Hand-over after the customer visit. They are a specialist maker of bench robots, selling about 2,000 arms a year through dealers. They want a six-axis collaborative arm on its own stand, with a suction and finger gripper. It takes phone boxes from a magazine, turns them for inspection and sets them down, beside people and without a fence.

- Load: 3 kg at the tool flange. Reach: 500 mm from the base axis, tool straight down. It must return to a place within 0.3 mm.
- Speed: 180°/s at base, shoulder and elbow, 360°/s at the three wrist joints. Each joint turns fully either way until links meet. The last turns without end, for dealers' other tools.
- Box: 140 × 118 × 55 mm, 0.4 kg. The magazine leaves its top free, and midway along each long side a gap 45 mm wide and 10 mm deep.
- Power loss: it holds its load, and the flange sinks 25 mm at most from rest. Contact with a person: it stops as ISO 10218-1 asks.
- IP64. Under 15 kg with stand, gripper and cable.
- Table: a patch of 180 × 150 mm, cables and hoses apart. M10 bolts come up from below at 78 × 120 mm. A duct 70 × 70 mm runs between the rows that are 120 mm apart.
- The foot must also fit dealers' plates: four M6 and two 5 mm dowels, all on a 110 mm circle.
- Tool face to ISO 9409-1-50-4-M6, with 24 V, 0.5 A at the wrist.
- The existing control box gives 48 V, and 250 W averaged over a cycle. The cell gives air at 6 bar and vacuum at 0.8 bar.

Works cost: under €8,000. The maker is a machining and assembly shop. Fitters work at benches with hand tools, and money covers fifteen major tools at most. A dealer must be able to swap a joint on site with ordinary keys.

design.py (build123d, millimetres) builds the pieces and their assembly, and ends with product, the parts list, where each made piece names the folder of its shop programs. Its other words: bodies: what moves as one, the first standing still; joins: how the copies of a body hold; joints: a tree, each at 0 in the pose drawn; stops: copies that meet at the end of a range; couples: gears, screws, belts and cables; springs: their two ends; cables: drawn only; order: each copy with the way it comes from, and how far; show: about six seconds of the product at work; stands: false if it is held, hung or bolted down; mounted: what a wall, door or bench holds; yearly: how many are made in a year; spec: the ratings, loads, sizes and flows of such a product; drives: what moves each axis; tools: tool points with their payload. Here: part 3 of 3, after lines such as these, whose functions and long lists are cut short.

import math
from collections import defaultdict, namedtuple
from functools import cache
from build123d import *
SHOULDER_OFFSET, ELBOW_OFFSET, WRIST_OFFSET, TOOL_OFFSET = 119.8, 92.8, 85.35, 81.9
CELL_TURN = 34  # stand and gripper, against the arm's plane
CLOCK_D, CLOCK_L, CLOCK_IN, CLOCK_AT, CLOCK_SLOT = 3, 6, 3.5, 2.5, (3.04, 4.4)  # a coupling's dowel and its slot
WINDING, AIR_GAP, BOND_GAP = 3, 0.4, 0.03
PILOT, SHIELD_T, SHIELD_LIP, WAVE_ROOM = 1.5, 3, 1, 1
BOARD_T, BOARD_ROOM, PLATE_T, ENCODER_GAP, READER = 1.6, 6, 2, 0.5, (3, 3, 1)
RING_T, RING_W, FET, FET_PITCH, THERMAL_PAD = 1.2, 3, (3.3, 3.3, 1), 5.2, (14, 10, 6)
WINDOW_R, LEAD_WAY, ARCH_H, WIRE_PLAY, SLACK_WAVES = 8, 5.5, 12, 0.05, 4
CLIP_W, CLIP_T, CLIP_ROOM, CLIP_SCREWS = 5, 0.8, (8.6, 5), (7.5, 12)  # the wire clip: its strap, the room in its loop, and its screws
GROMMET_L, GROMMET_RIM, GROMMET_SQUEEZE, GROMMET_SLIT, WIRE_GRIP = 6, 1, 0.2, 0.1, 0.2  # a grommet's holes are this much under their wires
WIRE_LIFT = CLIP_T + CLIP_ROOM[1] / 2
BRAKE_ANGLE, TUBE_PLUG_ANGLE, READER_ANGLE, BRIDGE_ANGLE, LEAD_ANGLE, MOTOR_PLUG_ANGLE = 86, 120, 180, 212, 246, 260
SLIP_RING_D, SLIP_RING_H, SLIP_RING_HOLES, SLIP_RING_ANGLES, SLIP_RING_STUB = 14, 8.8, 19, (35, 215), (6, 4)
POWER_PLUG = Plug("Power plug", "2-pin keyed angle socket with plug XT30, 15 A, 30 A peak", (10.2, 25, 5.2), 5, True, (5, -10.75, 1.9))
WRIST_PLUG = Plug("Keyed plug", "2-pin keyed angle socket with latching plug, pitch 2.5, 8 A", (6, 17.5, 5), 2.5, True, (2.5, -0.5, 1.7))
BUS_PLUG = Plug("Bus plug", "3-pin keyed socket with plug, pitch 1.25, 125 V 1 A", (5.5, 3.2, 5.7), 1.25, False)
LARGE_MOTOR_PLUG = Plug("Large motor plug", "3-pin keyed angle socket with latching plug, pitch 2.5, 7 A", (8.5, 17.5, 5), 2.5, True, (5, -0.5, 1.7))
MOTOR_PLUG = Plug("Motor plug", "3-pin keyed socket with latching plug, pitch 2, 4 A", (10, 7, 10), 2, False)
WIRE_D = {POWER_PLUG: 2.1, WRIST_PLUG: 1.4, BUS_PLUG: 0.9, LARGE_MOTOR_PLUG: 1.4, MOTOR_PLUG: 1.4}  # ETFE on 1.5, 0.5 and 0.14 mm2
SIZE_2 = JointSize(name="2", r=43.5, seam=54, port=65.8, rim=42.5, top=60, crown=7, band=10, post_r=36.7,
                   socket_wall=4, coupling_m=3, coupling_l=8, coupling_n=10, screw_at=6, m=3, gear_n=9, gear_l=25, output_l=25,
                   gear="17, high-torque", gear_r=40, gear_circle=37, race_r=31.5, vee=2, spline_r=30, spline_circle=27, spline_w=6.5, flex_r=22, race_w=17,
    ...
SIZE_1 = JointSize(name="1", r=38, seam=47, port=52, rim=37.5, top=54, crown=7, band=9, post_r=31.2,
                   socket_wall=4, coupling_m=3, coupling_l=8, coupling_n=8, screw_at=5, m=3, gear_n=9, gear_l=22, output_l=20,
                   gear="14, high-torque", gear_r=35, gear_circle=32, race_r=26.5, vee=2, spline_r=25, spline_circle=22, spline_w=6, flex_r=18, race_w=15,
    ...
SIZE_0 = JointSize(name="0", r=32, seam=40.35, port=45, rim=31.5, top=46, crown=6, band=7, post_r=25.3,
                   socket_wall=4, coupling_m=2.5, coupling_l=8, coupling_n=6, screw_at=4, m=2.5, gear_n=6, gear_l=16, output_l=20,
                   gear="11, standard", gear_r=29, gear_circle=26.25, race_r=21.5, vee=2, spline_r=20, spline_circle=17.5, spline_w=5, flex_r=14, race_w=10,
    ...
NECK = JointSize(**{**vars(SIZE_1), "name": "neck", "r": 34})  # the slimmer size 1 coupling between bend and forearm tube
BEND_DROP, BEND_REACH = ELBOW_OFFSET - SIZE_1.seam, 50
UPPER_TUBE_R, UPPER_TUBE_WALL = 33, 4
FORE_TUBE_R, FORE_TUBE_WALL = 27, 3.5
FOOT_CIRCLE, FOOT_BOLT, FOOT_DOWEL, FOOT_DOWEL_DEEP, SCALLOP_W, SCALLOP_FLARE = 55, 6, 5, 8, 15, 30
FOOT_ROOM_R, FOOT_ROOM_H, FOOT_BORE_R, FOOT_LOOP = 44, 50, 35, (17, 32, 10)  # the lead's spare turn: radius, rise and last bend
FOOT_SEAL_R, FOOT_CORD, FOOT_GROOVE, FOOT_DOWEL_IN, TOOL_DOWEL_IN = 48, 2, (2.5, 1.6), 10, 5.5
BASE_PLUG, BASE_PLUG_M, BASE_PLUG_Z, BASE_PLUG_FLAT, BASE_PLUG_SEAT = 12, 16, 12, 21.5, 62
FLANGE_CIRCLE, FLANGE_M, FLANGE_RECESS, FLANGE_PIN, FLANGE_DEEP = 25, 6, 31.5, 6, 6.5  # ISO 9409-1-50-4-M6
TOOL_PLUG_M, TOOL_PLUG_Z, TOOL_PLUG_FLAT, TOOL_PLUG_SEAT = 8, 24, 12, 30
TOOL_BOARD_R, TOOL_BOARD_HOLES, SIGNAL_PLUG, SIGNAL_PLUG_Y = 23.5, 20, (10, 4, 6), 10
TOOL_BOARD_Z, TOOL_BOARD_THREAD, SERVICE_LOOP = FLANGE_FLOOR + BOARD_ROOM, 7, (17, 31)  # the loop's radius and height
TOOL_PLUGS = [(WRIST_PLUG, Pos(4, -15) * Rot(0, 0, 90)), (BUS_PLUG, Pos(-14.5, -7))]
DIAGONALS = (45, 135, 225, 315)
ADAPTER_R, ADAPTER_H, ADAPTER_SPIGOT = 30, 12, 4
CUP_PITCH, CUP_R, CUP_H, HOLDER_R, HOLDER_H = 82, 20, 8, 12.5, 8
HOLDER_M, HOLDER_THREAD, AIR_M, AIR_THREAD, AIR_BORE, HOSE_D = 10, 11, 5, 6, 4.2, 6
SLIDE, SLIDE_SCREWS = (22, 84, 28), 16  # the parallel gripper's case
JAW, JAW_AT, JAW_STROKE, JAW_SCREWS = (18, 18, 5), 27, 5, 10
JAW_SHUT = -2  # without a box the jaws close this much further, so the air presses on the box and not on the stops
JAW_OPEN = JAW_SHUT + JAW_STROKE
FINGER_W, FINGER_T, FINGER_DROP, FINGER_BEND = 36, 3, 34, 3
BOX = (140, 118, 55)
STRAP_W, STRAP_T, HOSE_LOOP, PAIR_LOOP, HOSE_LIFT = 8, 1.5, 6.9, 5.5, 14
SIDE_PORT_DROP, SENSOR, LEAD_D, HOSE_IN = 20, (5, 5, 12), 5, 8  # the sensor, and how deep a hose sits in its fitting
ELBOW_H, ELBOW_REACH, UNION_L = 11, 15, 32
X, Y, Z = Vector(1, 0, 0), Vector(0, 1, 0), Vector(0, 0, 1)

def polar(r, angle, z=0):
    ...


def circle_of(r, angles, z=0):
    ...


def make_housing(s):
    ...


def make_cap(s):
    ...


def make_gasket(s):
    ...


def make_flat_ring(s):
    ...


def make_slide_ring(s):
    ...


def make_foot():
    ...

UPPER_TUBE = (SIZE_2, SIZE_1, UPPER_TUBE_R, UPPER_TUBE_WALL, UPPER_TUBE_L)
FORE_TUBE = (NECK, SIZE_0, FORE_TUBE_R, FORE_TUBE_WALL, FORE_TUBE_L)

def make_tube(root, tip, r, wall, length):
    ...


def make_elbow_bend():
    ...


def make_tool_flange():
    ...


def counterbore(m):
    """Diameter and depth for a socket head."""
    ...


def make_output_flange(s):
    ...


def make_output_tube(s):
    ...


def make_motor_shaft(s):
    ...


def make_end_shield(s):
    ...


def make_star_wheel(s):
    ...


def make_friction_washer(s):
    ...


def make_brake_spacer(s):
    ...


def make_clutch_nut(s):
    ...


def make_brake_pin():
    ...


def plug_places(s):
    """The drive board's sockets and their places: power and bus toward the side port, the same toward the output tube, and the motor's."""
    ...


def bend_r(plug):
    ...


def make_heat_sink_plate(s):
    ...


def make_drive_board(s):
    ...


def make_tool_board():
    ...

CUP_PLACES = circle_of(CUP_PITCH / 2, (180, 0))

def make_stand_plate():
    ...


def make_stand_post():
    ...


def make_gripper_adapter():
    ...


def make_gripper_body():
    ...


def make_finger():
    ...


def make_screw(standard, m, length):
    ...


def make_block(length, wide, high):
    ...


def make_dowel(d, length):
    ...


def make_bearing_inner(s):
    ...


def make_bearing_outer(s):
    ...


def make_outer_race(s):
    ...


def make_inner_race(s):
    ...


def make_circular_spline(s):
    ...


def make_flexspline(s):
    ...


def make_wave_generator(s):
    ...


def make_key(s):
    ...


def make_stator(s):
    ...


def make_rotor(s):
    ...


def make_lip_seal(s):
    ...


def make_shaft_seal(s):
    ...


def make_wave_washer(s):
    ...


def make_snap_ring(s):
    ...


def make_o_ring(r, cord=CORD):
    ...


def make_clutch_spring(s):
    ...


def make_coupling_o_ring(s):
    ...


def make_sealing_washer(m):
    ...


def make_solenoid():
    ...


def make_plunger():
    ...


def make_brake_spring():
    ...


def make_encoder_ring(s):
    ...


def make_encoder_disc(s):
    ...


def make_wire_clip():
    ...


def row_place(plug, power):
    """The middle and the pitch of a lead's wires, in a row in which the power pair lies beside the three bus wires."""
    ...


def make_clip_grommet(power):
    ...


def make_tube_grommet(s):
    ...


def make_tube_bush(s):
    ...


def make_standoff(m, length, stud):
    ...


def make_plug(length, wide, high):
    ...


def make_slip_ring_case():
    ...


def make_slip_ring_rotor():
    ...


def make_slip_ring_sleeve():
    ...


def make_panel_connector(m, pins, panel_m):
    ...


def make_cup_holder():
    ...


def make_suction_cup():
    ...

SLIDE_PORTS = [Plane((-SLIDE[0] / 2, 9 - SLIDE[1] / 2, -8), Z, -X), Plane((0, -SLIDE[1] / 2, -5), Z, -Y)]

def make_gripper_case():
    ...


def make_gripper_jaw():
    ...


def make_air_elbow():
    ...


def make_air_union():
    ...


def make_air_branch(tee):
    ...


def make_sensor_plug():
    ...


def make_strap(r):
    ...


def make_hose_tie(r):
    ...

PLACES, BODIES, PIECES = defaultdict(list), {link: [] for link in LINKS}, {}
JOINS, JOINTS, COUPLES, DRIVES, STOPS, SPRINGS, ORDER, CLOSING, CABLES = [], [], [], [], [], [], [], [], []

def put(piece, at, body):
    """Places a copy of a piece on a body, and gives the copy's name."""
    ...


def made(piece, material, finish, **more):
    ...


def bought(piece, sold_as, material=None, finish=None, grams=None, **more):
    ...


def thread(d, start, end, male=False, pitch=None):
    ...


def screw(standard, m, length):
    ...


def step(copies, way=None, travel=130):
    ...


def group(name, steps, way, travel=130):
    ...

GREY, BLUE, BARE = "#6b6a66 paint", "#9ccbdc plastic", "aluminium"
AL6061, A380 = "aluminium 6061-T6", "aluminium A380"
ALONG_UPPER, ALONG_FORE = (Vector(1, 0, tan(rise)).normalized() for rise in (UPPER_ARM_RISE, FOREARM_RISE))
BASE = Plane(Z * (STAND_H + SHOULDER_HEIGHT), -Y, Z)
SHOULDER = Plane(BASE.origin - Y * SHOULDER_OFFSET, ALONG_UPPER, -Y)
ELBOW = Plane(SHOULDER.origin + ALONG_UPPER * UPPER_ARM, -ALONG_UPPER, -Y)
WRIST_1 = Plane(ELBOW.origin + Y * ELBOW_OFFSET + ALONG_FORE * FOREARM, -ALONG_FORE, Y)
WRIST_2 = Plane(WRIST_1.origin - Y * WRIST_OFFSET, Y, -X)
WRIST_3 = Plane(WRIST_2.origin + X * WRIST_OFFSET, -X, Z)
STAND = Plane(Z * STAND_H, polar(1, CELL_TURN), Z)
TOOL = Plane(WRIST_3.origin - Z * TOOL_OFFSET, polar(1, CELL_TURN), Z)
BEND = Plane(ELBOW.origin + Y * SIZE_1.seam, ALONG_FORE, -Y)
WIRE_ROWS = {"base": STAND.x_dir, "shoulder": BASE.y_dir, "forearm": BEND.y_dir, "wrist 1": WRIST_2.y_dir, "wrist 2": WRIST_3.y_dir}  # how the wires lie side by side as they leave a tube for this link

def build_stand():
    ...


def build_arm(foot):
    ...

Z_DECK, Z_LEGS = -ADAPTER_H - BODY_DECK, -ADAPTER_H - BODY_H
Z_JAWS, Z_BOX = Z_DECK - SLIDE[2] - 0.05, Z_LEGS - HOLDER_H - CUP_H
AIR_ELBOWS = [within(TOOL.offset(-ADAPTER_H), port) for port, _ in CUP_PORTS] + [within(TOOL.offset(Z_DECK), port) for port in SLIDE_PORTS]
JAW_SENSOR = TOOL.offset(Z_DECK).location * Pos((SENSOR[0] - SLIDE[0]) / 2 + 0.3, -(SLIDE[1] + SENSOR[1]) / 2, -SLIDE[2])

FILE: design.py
def build_gripper():
    on_tool = lambda piece, at, body="tool": put(piece, TOOL.location * at, body)
    unit = "parallel gripper with one air cylinder a jaw and a jaw sensor, bore 12, stroke 5 mm a jaw, 6 bar 48 N"
    adapter = on_tool(made("Gripper adapter", AL6061, BARE), Location())
    dowel = on_tool(bought("Tool dowel", f"ISO2338 {FLANGE_PIN}x12"), Pos(0, FLANGE_CIRCLE, -TOOL_DOWEL_IN))
    body = on_tool(made("Gripper body", AL6061, BARE), Pos(0, 0, -ADAPTER_H))
    bolts = [on_tool(screw("ISO4762", FLANGE_M, 25), Pos(p) * Rot(180, 0, 0)) for p in circle_of(FLANGE_CIRCLE, DIAGONALS, Z_DECK + counterbore(FLANGE_M)[1])]
    ports = [thread(AIR_M, p.origin, p.origin - p.z_dir * AIR_THREAD) for p in SLIDE_PORTS]
    case = on_tool(bought("Gripper case", unit, "aluminium", BARE, 130, threads=ports), Pos(0, 0, Z_DECK))
    sensor = put(bought("Jaw sensor", unit, "PA6", "black plastic", 1), JAW_SENSOR, "tool")
    case_screws = [on_tool(screw("ISO4762", 4, 30), Pos(p) * Rot(180, 0, 0)) for p in circle_of(SLIDE_SCREWS / 2, (90, 270), Z_DECK - SLIDE[2] + 6)]
    jaws, fingers, finger_screws, spots = [], [], [], (-JAW_SCREWS / 2, JAW_SCREWS / 2)
    for name, turn in (("near finger", 180), ("far finger", 0)):
        side, under = Rot(0, 0, turn), Z_JAWS - JAW[2] + 0.05
        jaw = bought("Gripper jaw", unit, "steel", "blackened steel", 15, threads=[thread(3, (x, 0, 0.05 - JAW[2]), (x, 0, -0.5)) for x in spots])
        jaws.append(on_tool(jaw, side * Pos(0, JAW_AT, Z_JAWS), name))
        fingers.append(on_tool(made("Finger", "aluminium 5052-H32", "black paint"), side * Pos(0, BOX[1] / 2, under), name))
        finger_screws += [on_tool(screw("ISO7380", 3, 6), side * Pos(x, JAW_AT, under - FINGER_T) * Rot(180, 0, 0), name) for x in spots]
        JOINTS.append({"name": name, "type": "slide", "on": "tool", "moves": name, "at": list((TOOL.location * side * Pos(0, JAW_AT, Z_JAWS)).position),
                       "axis": list(polar(1, CELL_TURN + 90 + turn)), "range": [JAW_SHUT, JAW_OPEN]})
        STOPS.extend({"joint": name, "at": at, "between": [jaws[-1], case]} for at in (JAW_SHUT, JAW_OPEN))
        DRIVES.append({"joint": name, "by": [case, jaws[-1]], "rated": 48, "peak": 48, "speed": 50})
    holder = bought("Cup holder", "suction cup fitting M10", "aluminium", BARE, 12, threads=[thread(HOLDER_M, (0, 0, 0), (0, 0, 8), True)])
    holders = [on_tool(holder, Pos(p + Z * Z_LEGS)) for p in CUP_PLACES]
    cups = [on_tool(bought("Suction cup", "flat suction cup 40 NBR", "rubber NBR", "black rubber", 5), Pos(p + Z * (Z_LEGS - HOLDER_H))) for p in CUP_PLACES]
    elbow = bought("Air elbow", "push-in swivel elbow M5 for 6 mm hose", "PBT", "white plastic", 5, threads=[thread(AIR_M, (0, 0, 0), (0, 0, -4), True)])
    JOINS.extend([cup, on, "press"] for cup, on in zip(cups, holders))  # a cup is stretched over a barb, which is drawn plain
    ORDER.extend([*group("adapter", [step(adapter), step(dowel, Z)], -Z, 20), step(body, -Z, 20), step(bolts, -Z, 60), step([case, sensor, *jaws], -Z, 40),
                  step(case_screws, -Z, 45), step(fingers, -Z, 20), step(finger_screws, -Z, 40), step(holders, -Z, 25), step(cups, -Z, 20),
                  *[step(put(elbow, seat.location, "tool"), seat.z_dir, 8) for seat in AIR_ELBOWS]])
    box = on_tool(bought("Phone box", "phone box 140 x 118 x 55", "card", "white paint", 380, prop=True), Pos(0, 0, Z_BOX - BOX[2]))
    ORDER.append(step(box, TOOL.x_dir, 160))

# ================================================================ wires and hoses
# A way is a list of (link, point, direction, across); the wires of a set lie side by side, at multiples of across.
# Each lead is made up with its plugs and tested. It is threaded before its coupling is closed, power first, and is plugged in under the caps.
POWER_WIRES = [("red plastic", -0.5), ("black plastic", 0.5)]  # 48 V, 0 V
BUS_WIRES = [("white plastic", -1), ("black plastic", 0), ("orange plastic", 1)]  # bus A, bus B, stop line
MOTOR_WIRES = [("blue plastic", -1), ("green plastic", 0), ("yellow plastic", 1)]
MODULES = [(SIZE_2, BASE, "shoulder", "base"), (SIZE_2, SHOULDER, "upper arm", "shoulder"), (SIZE_1, ELBOW, "upper arm", "forearm"),
           (SIZE_0, WRIST_1, "forearm", "wrist 1"), (SIZE_0, WRIST_2, "wrist 1", "wrist 2"), (SIZE_0, WRIST_3, "wrist 2", "tool")]


def way_in(frame, link, *points):
    turned = lambda v: frame.from_local_coords(Vector(v)) - frame.origin
    return [(link, frame.from_local_coords(Vector(p)), turned(d).normalized(), turned(across)) for p, d, across in points]


def back(way):
    return [(link, p, -d, across) for link, p, d, across in way[::-1]]


def lay(wires, plug, way):
    for finish, k in wires:
        CABLES.append({"d": WIRE_D[plug], "finish": finish, "through": [[link, list(p + across * k), list(along)] for link, p, along, across in way]})


def in_row(plug, power, *points):
    """A lead's share of the row of five wires."""
    middle, pitch = row_place(plug, power)
    return [(Vector(p) + across * middle, along, across * pitch) for p, along, across in points]


def into_plug(plug, place, z):
    """A lead's end: it comes down into an upright plug, or down and round into a lying one."""
    seat, (_, deep, high) = Plane(Pos(0, 0, z) * place), plug.size
    row = seat.x_dir * plug.pitch
    if not plug.lying:
        return [(seat.origin + Z * high, -Z, row)]
    mouth = seat.origin + seat.y_dir * deep / 2 + Z * high / 2
    return [(mouth + (seat.y_dir + Z) * bend_r(plug), -Z, row), (mouth, -seat.y_dir, row)]


def arch(riser, end):
    """From where a lead rises through the board, up and over to its end."""
    (foot, _, across), (drop, _, row) = riser, end[0]
    rise = Vector(foot.X, foot.Y, drop.Z)
    side = Z.cross(drop - rise).normalized() * across.length
    side *= math.copysign(1, side.dot(across + row))
    return [riser, (rise, Z, (across + side).normalized() * across.length), ((rise + drop) / 2 + Z * min((drop - rise).length / 2, ARCH_H), drop - rise, side), *end]


def port_way(bus, s, case, link, _):
    """From the side port through the window, up past end shield and board, and over to the plug."""
    plug, place = plug_places(s)[bus]
    *low, riser = in_row(plug, s.port_plug, ((s.r + 1, 0, 0), -X, Y), ((s.wire_r, 0, 7), Z, Y), ((s.wire_r, 0, s.z_board), Z, Y))
    return way_in(case, link, *low, *arch(riser, into_plug(plug, place, s.z_parts)))


def over_plate(bus, s, r):
    """From the plug up over the heat-sink plate, and inward as far as r."""
    (plug, place), z = plug_places(s)[2 + bus], s.z_plate + PLATE_T + WIRE_LIFT
    inward, across = polar(-1, TUBE_PLUG_ANGLE), polar(1, TUBE_PLUG_ANGLE - 90)
    mouth, entry, row = into_plug(plug, place, s.z_parts)[-1]
    above, close = Vector(mouth.X, mouth.Y, max(z, mouth.Z + 2 * bend_r(plug))), row.normalized() * (WIRE_D[plug] + WIRE_PLAY)
    turn = [((mouth + above) / 2 - entry * (above.Z - mouth.Z) / 2, Z, row), (above, entry, close)] if plug.lying else [(above + inward * 6, inward, close)]
    return [(mouth, -entry, row), *turn, *in_row(plug, s.tube_plug, (Z * z - inward * r, inward, across))]


def tube_way(bus, s, case, link, out):
    """From the plug through the clip, and down the output tube to its grommet. The wires twist along the tube, and lie in waves that give the length for it."""
    plug, across, bend = plug_places(s)[2 + bus][0], polar(1, TUBE_PLUG_ANGLE - 90), s.clip_r - CLIP_W / 2
    top, end = s.z_plate + PLATE_T + WIRE_LIFT, s.z_grommet + GROMMET_L
    row = case.to_local_coords(case.origin + WIRE_ROWS[out])
    twist = math.degrees(math.atan2(across.cross(row).Z, across.dot(row)))
    waves = []
    for k in range(SLACK_WAVES):
        share = (k + 0.75) / (SLACK_WAVES + 0.5)
        angle = TUBE_PLUG_ANGLE + twist * share
        waves.append((polar((s.tube_r - 1) / 2, angle + 180 * (k + 1), top - bend + (end - top + bend) * share), -Z, polar(1, angle - 90)))
    high = [(polar(bend, TUBE_PLUG_ANGLE, top), polar(-1, TUBE_PLUG_ANGLE), across), (Z * (top - bend), -Z, across), *waves[:SLACK_WAVES // 2]]
    low = [*waves[SLACK_WAVES // 2:], (Z * end, -Z, row), (Z * (s.z_grommet - GROMMET_RIM), -Z, row)]
    return way_in(case, link, *over_plate(bus, s, s.clip_r + CLIP_W / 2), *in_row(plug, s.tube_plug, *high)) + way_in(case, out, *in_row(plug, s.tube_plug, *low))


def service_loop(bus):
    """From the slip ring down the output tube, and about half round the tool flange, so that it is plugged while held 60 mm off."""
    (plug, place), (r, z) = TOOL_PLUGS[bus], SERVICE_LOOP
    start = TOOL_OFFSET + SIZE_0.z_plate + PLATE_T - SLIP_RING_STUB[1]
    loop = in_row(plug, WRIST_PLUG, (Z * start, -Z, Y), (Z * (z + 5), -Z, Y), ((5, 0, z), X, Y), (polar(r, 35, z), polar(1, 125), polar(-1, 35)),
                  *[(polar(r, a, z), polar(1, a + 90), polar(-1, a)) for a in (110, 180)])
    return way_in(TOOL, "tool", *loop, into_plug(plug, place, TOOL_BOARD_Z + BOARD_T)[-1])


def foot_loop(plug):
    """From the base connector once round the foot's room, so that the lead is threaded and gripped while the base joint is held 100 mm off."""
    r, rise, bend = FOOT_LOOP
    turn = [(Vector(r, bend, BASE_PLUG_Z + rise * a / 360) - polar(r, a), polar(r, a - 90, rise / math.tau), polar(1, a)) for a in range(0, 361, 90)]
    return way_in(STAND, "base", *in_row(plug, POWER_PLUG, ((0, BASE_PLUG_SEAT - 0.7 * BASE_PLUG_M, BASE_PLUG_Z), -Y, X), *turn, (Z * (BASE_PLUG_Z + rise + 1.5 * bend), Z, X)))


def build_wiring():
    for bus, wires in enumerate((POWER_WIRES, BUS_WIRES)):
        j1, j2, j3, j4, j5, j6 = [(bus, *module) for module in MODULES]
        heavy, light = (BUS_PLUG, BUS_PLUG) if bus else (POWER_PLUG, WRIST_PLUG)
        bend = way_in(BEND, "forearm", *in_row(light, WRIST_PLUG, ((0, 0, -12), -Z, Y), ((BEND_REACH - 10, 0, -BEND_DROP), X, Y)))
        for way in (foot_loop(heavy) + back(tube_way(*j1)), tube_way(*j2) + port_way(*j1), back(port_way(*j2)) + port_way(*j3)):
            lay(wires, heavy, way)
        for way in (tube_way(*j3) + bend + port_way(*j4), tube_way(*j4) + port_way(*j5), tube_way(*j5) + port_way(*j6)):
            lay(wires, light, way)
        for way in (way_in(WRIST_3, "wrist 2", *over_plate(bus, SIZE_0, SLIP_RING_D / 2 - 0.4)), service_loop(bus)):
            lay(wires[:2], light, way)  # the stop line ends at the last brake
    hose([("tool", TOOL.from_local_coords((0, y, TOOL_PLUG_Z)), TOOL.y_dir) for y in (SIGNAL_PLUG_Y + SIGNAL_PLUG[1] / 2, TOOL_PLUG_SEAT - 0.7 * TOOL_PLUG_M)], "grey plastic", 2.2)
    for s, case, link, _ in MODULES:  # the motor's leads swing out under the star wheel
        side = polar(WIRE_D[s.motor_plug] + WIRE_PLAY, LEAD_ANGLE + 90)
        low = [(polar(s.lead_r, LEAD_ANGLE, s.z_stator + s.stack + WINDING), Z, side),
               (polar((s.lead_r + s.riser_r) / 2, LEAD_ANGLE, s.z_shield + SHIELD_T + 1), polar(1, LEAD_ANGLE), side), (polar(s.riser_r, LEAD_ANGLE, s.z_board - 5), Z, side)]
        riser = (polar(s.riser_r, LEAD_ANGLE, s.z_parts), Z, side)
        lay(MOTOR_WIRES, s.motor_plug, way_in(case, link, *low, *arch(riser, into_plug(*plug_places(s)[-1], s.z_parts))))


# Three air hoses and a cable run outside as a bundle: vacuum for the cups, air to open and to close the fingers, and the jaw sensor's lead.
# The joints' ranges are the bare arm's; with this bundle on, the cell's program keeps within its slack
STRAPS = [("Upper strap", UPPER_TUBE_R, "Upper tube-1", "upper arm", Plane(SHOULDER.origin + ALONG_UPPER * 101, ALONG_UPPER.cross(Y), ALONG_UPPER)),
          ("Forearm strap", FORE_TUBE_R, "Forearm tube-1", "forearm", Plane(WRIST_1.origin - ALONG_FORE * 66, ALONG_FORE.cross(Y), ALONG_FORE))]
LOOPS = [(link, frame.origin + frame.x_dir * (r + HOSE_LIFT), frame.z_dir) for _, r, _, link, frame in STRAPS]
BUNDLE = [("base", (-40, 115, 0), Z), ("base", (-42, 112, 150)), ("shoulder", (-48, 80, 255)), ("shoulder", (-50, 37, 290)), ("shoulder", (-50, 15, 300)),
          ("shoulder", (-48, -10, 306)), ("shoulder", (-36, -60, 312)),  # the way up from the table, behind the base
          ("upper arm", (10, -112, 324)), LOOPS[0], ("upper arm", (92, -108, 390)), ("upper arm", (141, -92, 434)), ("upper arm", (180, -72, 445)),
          ("forearm", (224, -50, 429)), ("forearm", (259, -35, 383)), ("forearm", (290, -28, 338)), LOOPS[1], ("forearm", (366, -36, 284)),
          ("wrist 1", (387, -70, 284)), ("wrist 1", (369, -118, 274)), ("wrist 1", (358, -153, 229)), ("wrist 1", (359, -155, 205), -Z)]
TIES = (4, 9, 10, 14, 16, 17, 19)  # the bundle's points that carry a cable tie
UNION, SENSOR_PLUG = Vector(366, -157, 150), Vector(374, -148, 166)
# Below the wrist each makes a slack loop, and goes on to its fitting; the sensor's lead is tied twice to the hose beside it
LOOP_TIES = [Plane((330, -136, 137), X, Z), Plane((385, -142, 167), (1, 0, 3), (3, -1, -1))]
TIED_HOSE, TIED_LEAD = ([tie.origin + tie.x_dir * side for tie in LOOP_TIES] for side in (-LEAD_D / 2, HOSE_D / 2))
TAILS = [[(356, -164, 162), (349, -164, 130), (340, -149, 111), (339, -123, 116)],
         [(354, -155, 161), (349, -153, 131), (344, -134, 122), (339, -112, 142), (352, -103, 170), (385, -80, 180), (420, -73, 178), (445, -87, 168), (451, -106, 155)],
         [(357, -152, 117), (338, -143, 118), TIED_HOSE[0], (348, -131, 165), TIED_HOSE[1], (411, -153, 145)],
         [(369, -149, 127), (352, -142, 114), TIED_LEAD[0], (353, -138, 169), TIED_LEAD[1], (405, -149, 162), (424, -155, 147)]]
CUP_LINK = [(392, -76, 164), (425, -66, 168), (455, -82, 166), (467, -108, 152)]  # from the tee, behind the flange, to the second cup
BUNDLE_TWIST, AIR_BEND_Z, AIR_LINK = 75, 151, Vector(26, 23, 0)


def smooth(points):
    """Gives each (link, point) that has no direction of its own the mean of its two chords."""
    at = [Vector(p[1]) for p in points]
    return [(p[0], at[k], p[2] if len(p) > 2 else ((at[k + 1] - at[k]).normalized() + (at[k] - at[k - 1]).normalized()).normalized()) for k, p in enumerate(points)]


def hose(points, finish="#1f55a8 plastic", d=HOSE_D):
    CABLES.append({"d": d, "finish": finish, "through": [[link, list(p), list(along)] for link, p, along in smooth(points)]})


def build_hoses():
    for piece, r, tube, link, frame in STRAPS:
        strap = put(bought(piece, f"hose strap for a {2 * r} mm tube, with buckle and loop", "TPU", "black rubber"), frame.location, link)
        JOINS.append([strap, tube, "tie"])  # it is drawn tight by its buckle
        ORDER.append({"put": [strap], "in_place": "tied"})
    tie = lambda piece, at, link: {"put": [put(bought(piece, "cable tie 3.6 x 100", "PA6", "black plastic", flexible=True), at.location, link)], "in_place": "tied"}
    lanes, side = [[], [], [], []], polar(1, BUNDLE_TWIST)
    for k, (link, p, d) in enumerate(smooth(BUNDLE)):
        side = (side - d * side.dot(d)).normalized()
        for lane, (i, j) in zip(lanes, ((-1, 1), (-1, -1), (1, 1), (1, -1))):
            lane.append((link, p + (side * i + d.cross(side) * j) * HOSE_D / 2, d))
        if k in TIES:
            ORDER.append(tie("Hose tie", Plane(p, side, d), link))
    ORDER.extend(tie("Loop tie", at, "tool") for at in LOOP_TIES)
    link_way = AIR_LINK.normalized()
    mouths = [seat.origin + seat.z_dir * ELBOW_H + seat.x_dir * ELBOW_REACH for seat in AIR_ELBOWS]
    corner = Vector(mouths[3].X, mouths[3].Y, AIR_BEND_Z)
    bends = [Plane(corner, link_way, -Z), Plane(corner + AIR_LINK, -link_way, Z.cross(link_way))]
    tee = Plane(mouths[0] + AIR_ELBOWS[0].x_dir * (ELBOW_REACH + 8), -AIR_ELBOWS[0].x_dir, TOOL.x_dir + Z)
    free = lambda points: [("tool", p) for p in points]
    straight = lambda start, way, length: [("tool", start, way), ("tool", start + way * length, way)]
    half = UNION_L / 2
    hose(lanes[0] + free(TAILS[0]) + straight(tee.origin - tee.z_dir * half, tee.z_dir, HOSE_IN))
    hose(straight(tee.origin + tee.x_dir * (ELBOW_REACH - HOSE_IN), tee.x_dir, 2 * HOSE_IN + 8))
    hose(straight(tee.origin + tee.z_dir * (half - HOSE_IN), tee.z_dir, HOSE_IN) + free(CUP_LINK) + straight(mouths[1], -Z, HOSE_IN))
    hose(lanes[1] + free(TAILS[1]) + straight(bends[1].origin + bends[1].z_dir * ELBOW_REACH, -bends[1].z_dir, HOSE_IN))
    hose(straight(corner + link_way * (ELBOW_REACH - HOSE_IN), link_way, AIR_LINK.length - 2 * (ELBOW_REACH - HOSE_IN)), "white plastic")
    hose(straight(mouths[3] - Z * HOSE_IN, Z, AIR_BEND_Z - mouths[3].Z), "white plastic")
    hose(lanes[2] + straight(UNION + Z * half, -Z, HOSE_IN))
    hose(straight(UNION - Z * (half - HOSE_IN), -Z, HOSE_IN) + free(TAILS[2]) + straight(mouths[2], -Z, HOSE_IN))
    hose(lanes[3] + straight(SENSOR_PLUG + Z * half, -Z, HOSE_IN), "black plastic", LEAD_D)
    hose(straight(SENSOR_PLUG - Z * (half - HOSE_IN), -Z, HOSE_IN) + free(TAILS[3]) + straight(JAW_SENSOR.position + Z * 2 * SENSOR[2], -Z, SENSOR[2]), "black plastic", LEAD_D)
    fittings = [*[put(bought("Air bend", "push-in union elbow for 6 mm hose", "PBT", "white plastic", 3), at.location, "tool") for at in bends[::-1]],
                put(bought("Sensor plug", "M8 in-line connector, 3 pins, mated", "PA6", "white plastic", 5), Pos(SENSOR_PLUG), "tool"),
                put(bought("Air union", "push-in straight union for 6 mm hose", "PBT", "white plastic", 3), Pos(UNION), "tool")]
    ORDER.extend(step(fitting, -Y, 40) for fitting in fittings)
    ORDER.append(step(put(bought("Air tee", "push-in union tee for 6 mm hose", "PBT", "white plastic", 4), tee.location, "tool"), -tee.x_dir, 30))


POSTS, FOOT = build_stand()
build_arm(FOOT)
build_gripper()
build_wiring()
build_hoses()


def copies(piece, shape):
    return [at * shape for at in PLACES[piece]]


if __name__ == "__main__":
    assembly = Compound(children=[
        *copies("Stand post", make_stand_post()),  # Stand post
        *copies("Stand plate", make_stand_plate()),  # Stand plate
        *copies("Foot dowel", make_dowel(FOOT_DOWEL, 16)),  # Foot dowel
        *copies("Foot", make_foot()),  # Foot
        *copies("Base connector", make_panel_connector(BASE_PLUG, 5, BASE_PLUG_M)),  # Base connector
        *copies("Foot O-ring", make_o_ring(FOOT_SEAL_R, FOOT_CORD)),  # Foot O-ring
        *copies("Housing 2", make_housing(SIZE_2)),  # Housing 2
        *copies("Stator 2", make_stator(SIZE_2)),  # Stator 2
        *copies("Flexspline 2", make_flexspline(SIZE_2)),  # Flexspline 2
        *copies("Outer race 2", make_outer_race(SIZE_2)),  # Outer race 2
        *copies("Inner race 2", make_inner_race(SIZE_2)),  # Inner race 2
        *copies("Circular spline 2", make_circular_spline(SIZE_2)),  # Circular spline 2
        *copies("Wave generator 2", make_wave_generator(SIZE_2)),  # Wave generator 2
        *copies("Motor shaft 2", make_motor_shaft(SIZE_2)),  # Motor shaft 2
        *copies("Rotor 2", make_rotor(SIZE_2)),  # Rotor 2
        *copies("Shaft key 2", make_key(SIZE_2)),  # Shaft key 2
        *copies("Bearing inner 2", make_bearing_inner(SIZE_2)),  # Bearing inner 2
        *copies("Bearing outer 2", make_bearing_outer(SIZE_2)),  # Bearing outer 2
        *copies("Lip seal 2", make_lip_seal(SIZE_2)),  # Lip seal 2
        *copies("Output flange 2", make_output_flange(SIZE_2)),  # Output flange 2
        *copies("Output tube 2", make_output_tube(SIZE_2)),  # Output tube 2
        *copies("Wave washer 2", make_wave_washer(SIZE_2)),  # Wave washer 2
        *copies("Slide ring 2", make_slide_ring(SIZE_2)),  # Slide ring 2
        *copies("End shield 2", make_end_shield(SIZE_2)),  # End shield 2
        *copies("Snap ring 2", make_snap_ring(SIZE_2)),  # Snap ring 2
        *copies("Shaft seal 2", make_shaft_seal(SIZE_2)),  # Shaft seal 2
        *copies("Clutch spring 2", make_clutch_spring(SIZE_2)),  # Clutch spring 2
        *copies("Friction washer 2", make_friction_washer(SIZE_2)),  # Friction washer 2
        *copies("Clutch nut 2", make_clutch_nut(SIZE_2)),  # Clutch nut 2
        *copies("Brake spacer 2", make_brake_spacer(SIZE_2)),  # Brake spacer 2
        *copies("Star wheel 2", make_star_wheel(SIZE_2)),  # Star wheel 2
        *copies("Brake solenoid 2", make_solenoid()),  # Brake solenoid 2
        *copies("Brake pin 2", make_brake_pin()),  # Brake pin 2
        *copies("Brake spring 2", make_brake_spring()),  # Brake spring 2
        *copies("Motor encoder ring 2", make_encoder_ring(SIZE_2)),  # Motor encoder ring 2
        *copies("Drive board 2", make_drive_board(SIZE_2)),  # Drive board 2
        *copies("Power MOSFET", make_block(*FET)),  # Power MOSFET
        *copies("Output encoder reader", make_block(*READER)),  # Output encoder reader
        *copies("Power plug", make_plug(*POWER_PLUG.size)),  # Power plug
        *copies("Keyed plug", make_plug(*WRIST_PLUG.size)),  # Keyed plug
        *copies("Bus plug", make_plug(*BUS_PLUG.size)),  # Bus plug
        *copies("Large motor plug", make_plug(*LARGE_MOTOR_PLUG.size)),  # Large motor plug
        *copies("Motor plug", make_plug(*MOTOR_PLUG.size)),  # Motor plug
        *copies("Brake plunger", make_plunger()),  # Brake plunger
        *copies("Coupling dowel", make_dowel(CLOCK_D, CLOCK_L)),  # Coupling dowel
        *copies("Motor encoder reader", make_block(*READER)),  # Motor encoder reader
        *copies("Output encoder disc 2", make_encoder_disc(SIZE_2)),  # Output encoder disc 2
        *copies("Thermal pad", make_block(*THERMAL_PAD)),  # Thermal pad
        *copies("Heat sink plate 2", make_heat_sink_plate(SIZE_2)),  # Heat sink plate 2
        *copies("Tube bush 2", make_tube_bush(SIZE_2)),  # Tube bush 2
        *copies("Tube grommet 2", make_tube_grommet(SIZE_2)),  # Tube grommet 2
        *copies("Wire clip", make_wire_clip()),  # Wire clip
        *copies("Clip grommet 2.1", make_clip_grommet(POWER_PLUG)),  # Clip grommet 2.1
        *copies("Clip grommet 1.4", make_clip_grommet(WRIST_PLUG)),  # Clip grommet 1.4
        *copies("Cap gasket 2", make_gasket(SIZE_2)),  # Cap gasket 2
        *copies("Cap 2", make_cap(SIZE_2)),  # Cap 2
        *copies("Sealing washer M3", make_sealing_washer(3)),  # Sealing washer M3
        *copies("Coupling O-ring 2", make_coupling_o_ring(SIZE_2)),  # Coupling O-ring 2
        *copies("Flat ring 2", make_flat_ring(SIZE_2)),  # Flat ring 2
        *copies("Upper tube", make_tube(*UPPER_TUBE)),  # Upper tube
        *copies("Housing 1", make_housing(SIZE_1)),  # Housing 1
        *copies("Stator 1", make_stator(SIZE_1)),  # Stator 1
        *copies("Flexspline 1", make_flexspline(SIZE_1)),  # Flexspline 1
        *copies("Outer race 1", make_outer_race(SIZE_1)),  # Outer race 1
        *copies("Inner race 1", make_inner_race(SIZE_1)),  # Inner race 1
        *copies("Circular spline 1", make_circular_spline(SIZE_1)),  # Circular spline 1
        *copies("Wave generator 1", make_wave_generator(SIZE_1)),  # Wave generator 1
        *copies("Motor shaft 1", make_motor_shaft(SIZE_1)),  # Motor shaft 1
        *copies("Rotor 1", make_rotor(SIZE_1)),  # Rotor 1
        *copies("Shaft key 1", make_key(SIZE_1)),  # Shaft key 1
        *copies("Bearing inner 1", make_bearing_inner(SIZE_1)),  # Bearing inner 1
        *copies("Bearing outer 1", make_bearing_outer(SIZE_1)),  # Bearing outer 1
        *copies("Lip seal 1", make_lip_seal(SIZE_1)),  # Lip seal 1
        *copies("Output flange 1", make_output_flange(SIZE_1)),  # Output flange 1
        *copies("Output tube 1", make_output_tube(SIZE_1)),  # Output tube 1
        *copies("Wave washer 1", make_wave_washer(SIZE_1)),  # Wave washer 1
        *copies("Slide ring 1", make_slide_ring(SIZE_1)),  # Slide ring 1
        *copies("End shield 1", make_end_shield(SIZE_1)),  # End shield 1
        *copies("Snap ring 1", make_snap_ring(SIZE_1)),  # Snap ring 1
        *copies("Shaft seal 1", make_shaft_seal(SIZE_1)),  # Shaft seal 1
        *copies("Clutch spring 1", make_clutch_spring(SIZE_1)),  # Clutch spring 1
        *copies("Friction washer 1", make_friction_washer(SIZE_1)),  # Friction washer 1
        *copies("Clutch nut 1", make_clutch_nut(SIZE_1)),  # Clutch nut 1
        *copies("Brake spacer 1", make_brake_spacer(SIZE_1)),  # Brake spacer 1
        *copies("Star wheel 1", make_star_wheel(SIZE_1)),  # Star wheel 1
        *copies("Brake solenoid 1", make_solenoid()),  # Brake solenoid 1
        *copies("Brake pin 1", make_brake_pin()),  # Brake pin 1
        *copies("Brake spring 1", make_brake_spring()),  # Brake spring 1
        *copies("Motor encoder ring 1", make_encoder_ring(SIZE_1)),  # Motor encoder ring 1
        *copies("Drive board 1", make_drive_board(SIZE_1)),  # Drive board 1
        *copies("Output encoder disc 1", make_encoder_disc(SIZE_1)),  # Output encoder disc 1
        *copies("Heat sink plate 1", make_heat_sink_plate(SIZE_1)),  # Heat sink plate 1
        *copies("Tube bush 1", make_tube_bush(SIZE_1)),  # Tube bush 1
        *copies("Tube grommet 1", make_tube_grommet(SIZE_1)),  # Tube grommet 1
        *copies("Cap gasket 1", make_gasket(SIZE_1)),  # Cap gasket 1
        *copies("Cap 1", make_cap(SIZE_1)),  # Cap 1
        *copies("Coupling O-ring 1", make_coupling_o_ring(SIZE_1)),  # Coupling O-ring 1
        *copies("Flat ring 1", make_flat_ring(SIZE_1)),  # Flat ring 1
        *copies("Elbow bend", make_elbow_bend()),  # Elbow bend
        *copies("Forearm tube", make_tube(*FORE_TUBE)),  # Forearm tube
        *copies("Coupling O-ring neck", make_coupling_o_ring(NECK)),  # Coupling O-ring neck
        *copies("Flat ring neck", make_flat_ring(NECK)),  # Flat ring neck
        *copies("Housing 0", make_housing(SIZE_0)),  # Housing 0
        *copies("Stator 0", make_stator(SIZE_0)),  # Stator 0
        *copies("Flexspline 0", make_flexspline(SIZE_0)),  # Flexspline 0
        *copies("Outer race 0", make_outer_race(SIZE_0)),  # Outer race 0
        *copies("Inner race 0", make_inner_race(SIZE_0)),  # Inner race 0
        *copies("Circular spline 0", make_circular_spline(SIZE_0)),  # Circular spline 0
        *copies("Wave generator 0", make_wave_generator(SIZE_0)),  # Wave generator 0
        *copies("Motor shaft 0", make_motor_shaft(SIZE_0)),  # Motor shaft 0
        *copies("Rotor 0", make_rotor(SIZE_0)),  # Rotor 0
        *copies("Shaft key 0", make_key(SIZE_0)),  # Shaft key 0
        *copies("Bearing inner 0", make_bearing_inner(SIZE_0)),  # Bearing inner 0
        *copies("Bearing outer 0", make_bearing_outer(SIZE_0)),  # Bearing outer 0
        *copies("Lip seal 0", make_lip_seal(SIZE_0)),  # Lip seal 0
        *copies("Output flange 0", make_output_flange(SIZE_0)),  # Output flange 0
        *copies("Output tube 0", make_output_tube(SIZE_0)),  # Output tube 0
        *copies("Wave washer 0", make_wave_washer(SIZE_0)),  # Wave washer 0
        *copies("Slide ring 0", make_slide_ring(SIZE_0)),  # Slide ring 0
        *copies("End shield 0", make_end_shield(SIZE_0)),  # End shield 0
        *copies("Snap ring 0", make_snap_ring(SIZE_0)),  # Snap ring 0
        *copies("Shaft seal 0", make_shaft_seal(SIZE_0)),  # Shaft seal 0
        *copies("Clutch spring 0", make_clutch_spring(SIZE_0)),  # Clutch spring 0
        *copies("Friction washer 0", make_friction_washer(SIZE_0)),  # Friction washer 0
        *copies("Clutch nut 0", make_clutch_nut(SIZE_0)),  # Clutch nut 0
        *copies("Brake spacer 0", make_brake_spacer(SIZE_0)),  # Brake spacer 0
        *copies("Star wheel 0", make_star_wheel(SIZE_0)),  # Star wheel 0
        *copies("Brake solenoid 0", make_solenoid()),  # Brake solenoid 0
        *copies("Brake pin 0", make_brake_pin()),  # Brake pin 0
        *copies("Brake spring 0", make_brake_spring()),  # Brake spring 0
        *copies("Motor encoder ring 0", make_encoder_ring(SIZE_0)),  # Motor encoder ring 0
        *copies("Drive board 0", make_drive_board(SIZE_0)),  # Drive board 0
        *copies("Output encoder disc 0", make_encoder_disc(SIZE_0)),  # Output encoder disc 0
        *copies("Heat sink plate 0", make_heat_sink_plate(SIZE_0)),  # Heat sink plate 0
        *copies("Tube bush 0", make_tube_bush(SIZE_0)),  # Tube bush 0
        *copies("Tube grommet 0", make_tube_grommet(SIZE_0)),  # Tube grommet 0
        *copies("Cap gasket 0", make_gasket(SIZE_0)),  # Cap gasket 0
        *copies("Cap 0", make_cap(SIZE_0)),  # Cap 0
        *copies("Sealing washer M2.5", make_sealing_washer(2.5)),  # Sealing washer M2.5
        *copies("Coupling O-ring 0", make_coupling_o_ring(SIZE_0)),  # Coupling O-ring 0
        *copies("Flat ring 0", make_flat_ring(SIZE_0)),  # Flat ring 0
        *copies("Slip ring case", make_slip_ring_case()),  # Slip ring case
        *copies("Slip ring rotor", make_slip_ring_rotor()),  # Slip ring rotor
        *copies("Slip ring sleeve", make_slip_ring_sleeve()),  # Slip ring sleeve
        *copies("Tool flange", make_tool_flange()),  # Tool flange
        *copies("Tool board", make_tool_board()),  # Tool board
        *copies("Tool connector", make_panel_connector(TOOL_PLUG_M, 8, TOOL_PLUG_M)),  # Tool connector
        *copies("Signal plug", make_plug(*SIGNAL_PLUG)),  # Signal plug
        *copies("Gripper adapter", make_gripper_adapter()),  # Gripper adapter
        *copies("Tool dowel", make_dowel(FLANGE_PIN, 12)),  # Tool dowel
        *copies("Gripper body", make_gripper_body()),  # Gripper body
        *copies("Gripper case", make_gripper_case()),  # Gripper case
        *copies("Jaw sensor", make_block(*SENSOR)),  # Jaw sensor
        *copies("Gripper jaw", make_gripper_jaw()),  # Gripper jaw
        *copies("Finger", make_finger()),  # Finger
        *copies("Cup holder", make_cup_holder()),  # Cup holder
        *copies("Suction cup", make_suction_cup()),  # Suction cup
        *copies("Air elbow", make_air_elbow()),  # Air elbow
        *copies("Phone box", make_block(*BOX)),  # Phone box
        *copies("Upper strap", make_strap(UPPER_TUBE_R)),  # Upper strap
        *copies("Forearm strap", make_strap(FORE_TUBE_R)),  # Forearm strap
        *copies("Hose tie", make_hose_tie(HOSE_LOOP)),  # Hose tie
        *copies("Loop tie", make_hose_tie(PAIR_LOOP)),  # Loop tie
        *copies("Air bend", make_air_branch(tee=False)),  # Air bend
        *copies("Sensor plug", make_sensor_plug()),  # Sensor plug
        *copies("Air union", make_air_union()),  # Air union
        *copies("Air tee", make_air_branch(tee=True)),  # Air tee
        *copies("Button screw M2.5x6", make_screw("ISO7380", 2.5, 6)),  # Button screw M2.5x6
        *copies("Button screw M3x6", make_screw("ISO7380", 3, 6)),  # Button screw M3x6
        *copies("Countersunk screw M2.5x8", make_screw("ISO10642", 2.5, 8)),  # Countersunk screw M2.5x8
        *copies("Countersunk screw M3x8", make_screw("ISO10642", 3, 8)),  # Countersunk screw M3x8
        *copies("Countersunk screw M6x30", make_screw("ISO10642", 6, 30)),  # Countersunk screw M6x30
        *copies("Set screw M2x4", make_screw("ISO4026", 2, 4)),  # Set screw M2x4
        *copies("Socket screw M2.5x16", make_screw("ISO4762", 2.5, 16)),  # Socket screw M2.5x16
        *copies("Socket screw M2.5x20", make_screw("ISO4762", 2.5, 20)),  # Socket screw M2.5x20
        *copies("Socket screw M2x4", make_screw("ISO4762", 2, 4)),  # Socket screw M2x4
        *copies("Socket screw M2x5", make_screw("ISO4762", 2, 5)),  # Socket screw M2x5
        *copies("Socket screw M3x20", make_screw("ISO4762", 3, 20)),  # Socket screw M3x20
        *copies("Socket screw M3x22", make_screw("ISO4762", 3, 22)),  # Socket screw M3x22
        *copies("Socket screw M3x25", make_screw("ISO4762", 3, 25)),  # Socket screw M3x25
        *copies("Socket screw M4x30", make_screw("ISO4762", 4, 30)),  # Socket screw M4x30
        *copies("Socket screw M6x25", make_screw("ISO4762", 6, 25)),  # Socket screw M6x25
        *copies("Socket screw M6x35", make_screw("ISO4762", 6, 35)),  # Socket screw M6x35
        *copies("Standoff M2.5x12+8", make_standoff(2.5, 12, 8)),  # Standoff M2.5x12+8
        *copies("Standoff M2.5x6+6", make_standoff(2.5, 6, 6)),  # Standoff M2.5x6+6
        *copies("Standoff M3x10+6", make_standoff(3, 10, 6)),  # Standoff M3x10+6
        *copies("Standoff M3x12+8", make_standoff(3, 12, 8)),  # Standoff M3x12+8
        *copies("Standoff M3x14+8", make_standoff(3, 14, 8)),  # Standoff M3x14+8
        *copies("Standoff M3x6+6", make_standoff(3, 6, 6)),  # Standoff M3x6+6
    ])

product = {
    "name": "Six-axis collaborative arm, 3 kg, with suction gripper",
    "yearly": 2000,
    "pieces": PIECES,
    "bodies": BODIES,
    "joins": JOINS,
    "joints": JOINTS,
    "couples": COUPLES,
    "stops": STOPS,
    "springs": SPRINGS,
    "drives": DRIVES,
    "tools": [{"on": "Tool flange-1", "at": list(TOOL.origin), "payload_kg": 3}],

    # Rails: 48 V for the motors, from the control box's 600 W supply: 12.5 A for good, 17.5 A for a second (all six joints at peak torque and full speed); a cycle takes 250 W at most.
    #   It runs on the red and black pair from board to board: 1.5 mm2 and 15 A plugs as far as the elbow, and behind that board's 8 A fuse 0.5 mm2 and 8 A plugs for the wrists' 6.3 A at peak;
    #   48 V, 0.8 A at most, on the orange stop line, fused at 1 A in the control box. It alone feeds the brake solenoids and each board's step-down converter;
    #   100 ohm before each converter's capacitors keep the line from ringing when it is switched on, and a suppressor diode behind them holds a surge to 61 V;
    #   12 V, 0.1 A, for the gates, from that converter, and 3.3 V, 0.07 A, from a regulator behind it;
    #   24 V, 0.6 A, for the tool, from a 100 V, 1 A step-down converter with a 2 A coil on the tool board, whose 1 A fuse guards the slip ring.
    # Motors (5.5, 5.5, 3.7 and 3 x 3.3 A at peak): the six-MOSFET bridge (100 V) of the joint's own board, by the blue, green and yellow leads (0.5 mm2) to its plug J3.
    #   Shunts with amplifiers in two phases read 8 A either way, in steps of 4 mA (0.04 Nm at the shoulder); a thermistor reads the bridge, and a divider the motor rail.
    # Brakes (0.48 A for 50 ms, one after the other, then pulsed down to 0.5 W): switch Q1 of the joint's board, in which the solenoid's two pins are soldered (J4).
    # Encoders: both are absolute, and are read by heads on the board itself. A joint's zero is stored against its flange's dowel.
    # Bus: RS-485 on the white and black pair, with the stop line through plugs J5 and J6 of each board, then through the slip ring to the tool board and its M8 connector.
    #   Behind each bus socket an SM712 suppressor array leads a discharge to ground; it leaves the bus its -7 to +12 V.
    # Mains, fuse, earth and the resistor for braking energy are in the control box; its cable's screen meets the foot by the connector's shell.
    #   If the motor rail opens, each board's capacitors and suppressor diode take the surge, and the drives stop feeding back at 55 V.
    # Stop buttons: on the control box, whose two contactors cut motor rail and stop line. No motor can feed the stop line, so gates and solenoids go dead at any speed, and each brake pin springs up into its star wheel.
    # Air: vacuum for the cups and 6 bar for the fingers come from the cell's valves, through the three hoses; the jaw sensor's lead goes with them to an input of the control box.
    "cables": CABLES,
    "order": ORDER,
    "show": [{"move": {"shoulder": 14, "elbow": -6, "wrist 1": -20}, "seconds": 1},
             {"move": {"base": -70, "shoulder": 30, "elbow": -12, "wrist 1": -10, "wrist 2": 45, "wrist 3": -60}, "seconds": 1.5},
             {"move": {"base": -125, "shoulder": 0, "elbow": -35, "wrist 1": -35, "wrist 2": 0, "wrist 3": -45}, "seconds": 1.3},
             {"move": {"shoulder": -14, "elbow": -33, "wrist 1": -19}, "seconds": 0.7},
             {"move": {"near finger": JAW_OPEN, "far finger": JAW_OPEN}, "seconds": 0.4},
             {"move": {"near finger": 0, "far finger": 0}, "seconds": 0.3},
             {"move": {"base": -50, "shoulder": 18, "elbow": -8, "wrist 1": -26, "wrist 3": 0}, "seconds": 1},
             {"move": {"base": 0, "shoulder": 0, "elbow": 0, "wrist 1": 0}, "seconds": 1}],
    "stands": False,
    "mounted": POSTS,  # bolted to the cell's table
    "spec": {"grams": 13100, "volts": 48, "watts": 250, "ip": 64, "mates": [["Tool flange-1", "PCD 50"], ["Foot-1", "PCD 110"]],
             "flows": [{"of": "air", "bar": 0.8, "in": list(TOOL.from_local_coords(cup + Z * (Z_LEGS - HOLDER_H))), "out": list(elbow.offset(2).origin), "bore": 2}
                       for cup, elbow in zip(CUP_PLACES, AIR_ELBOWS)]},
}
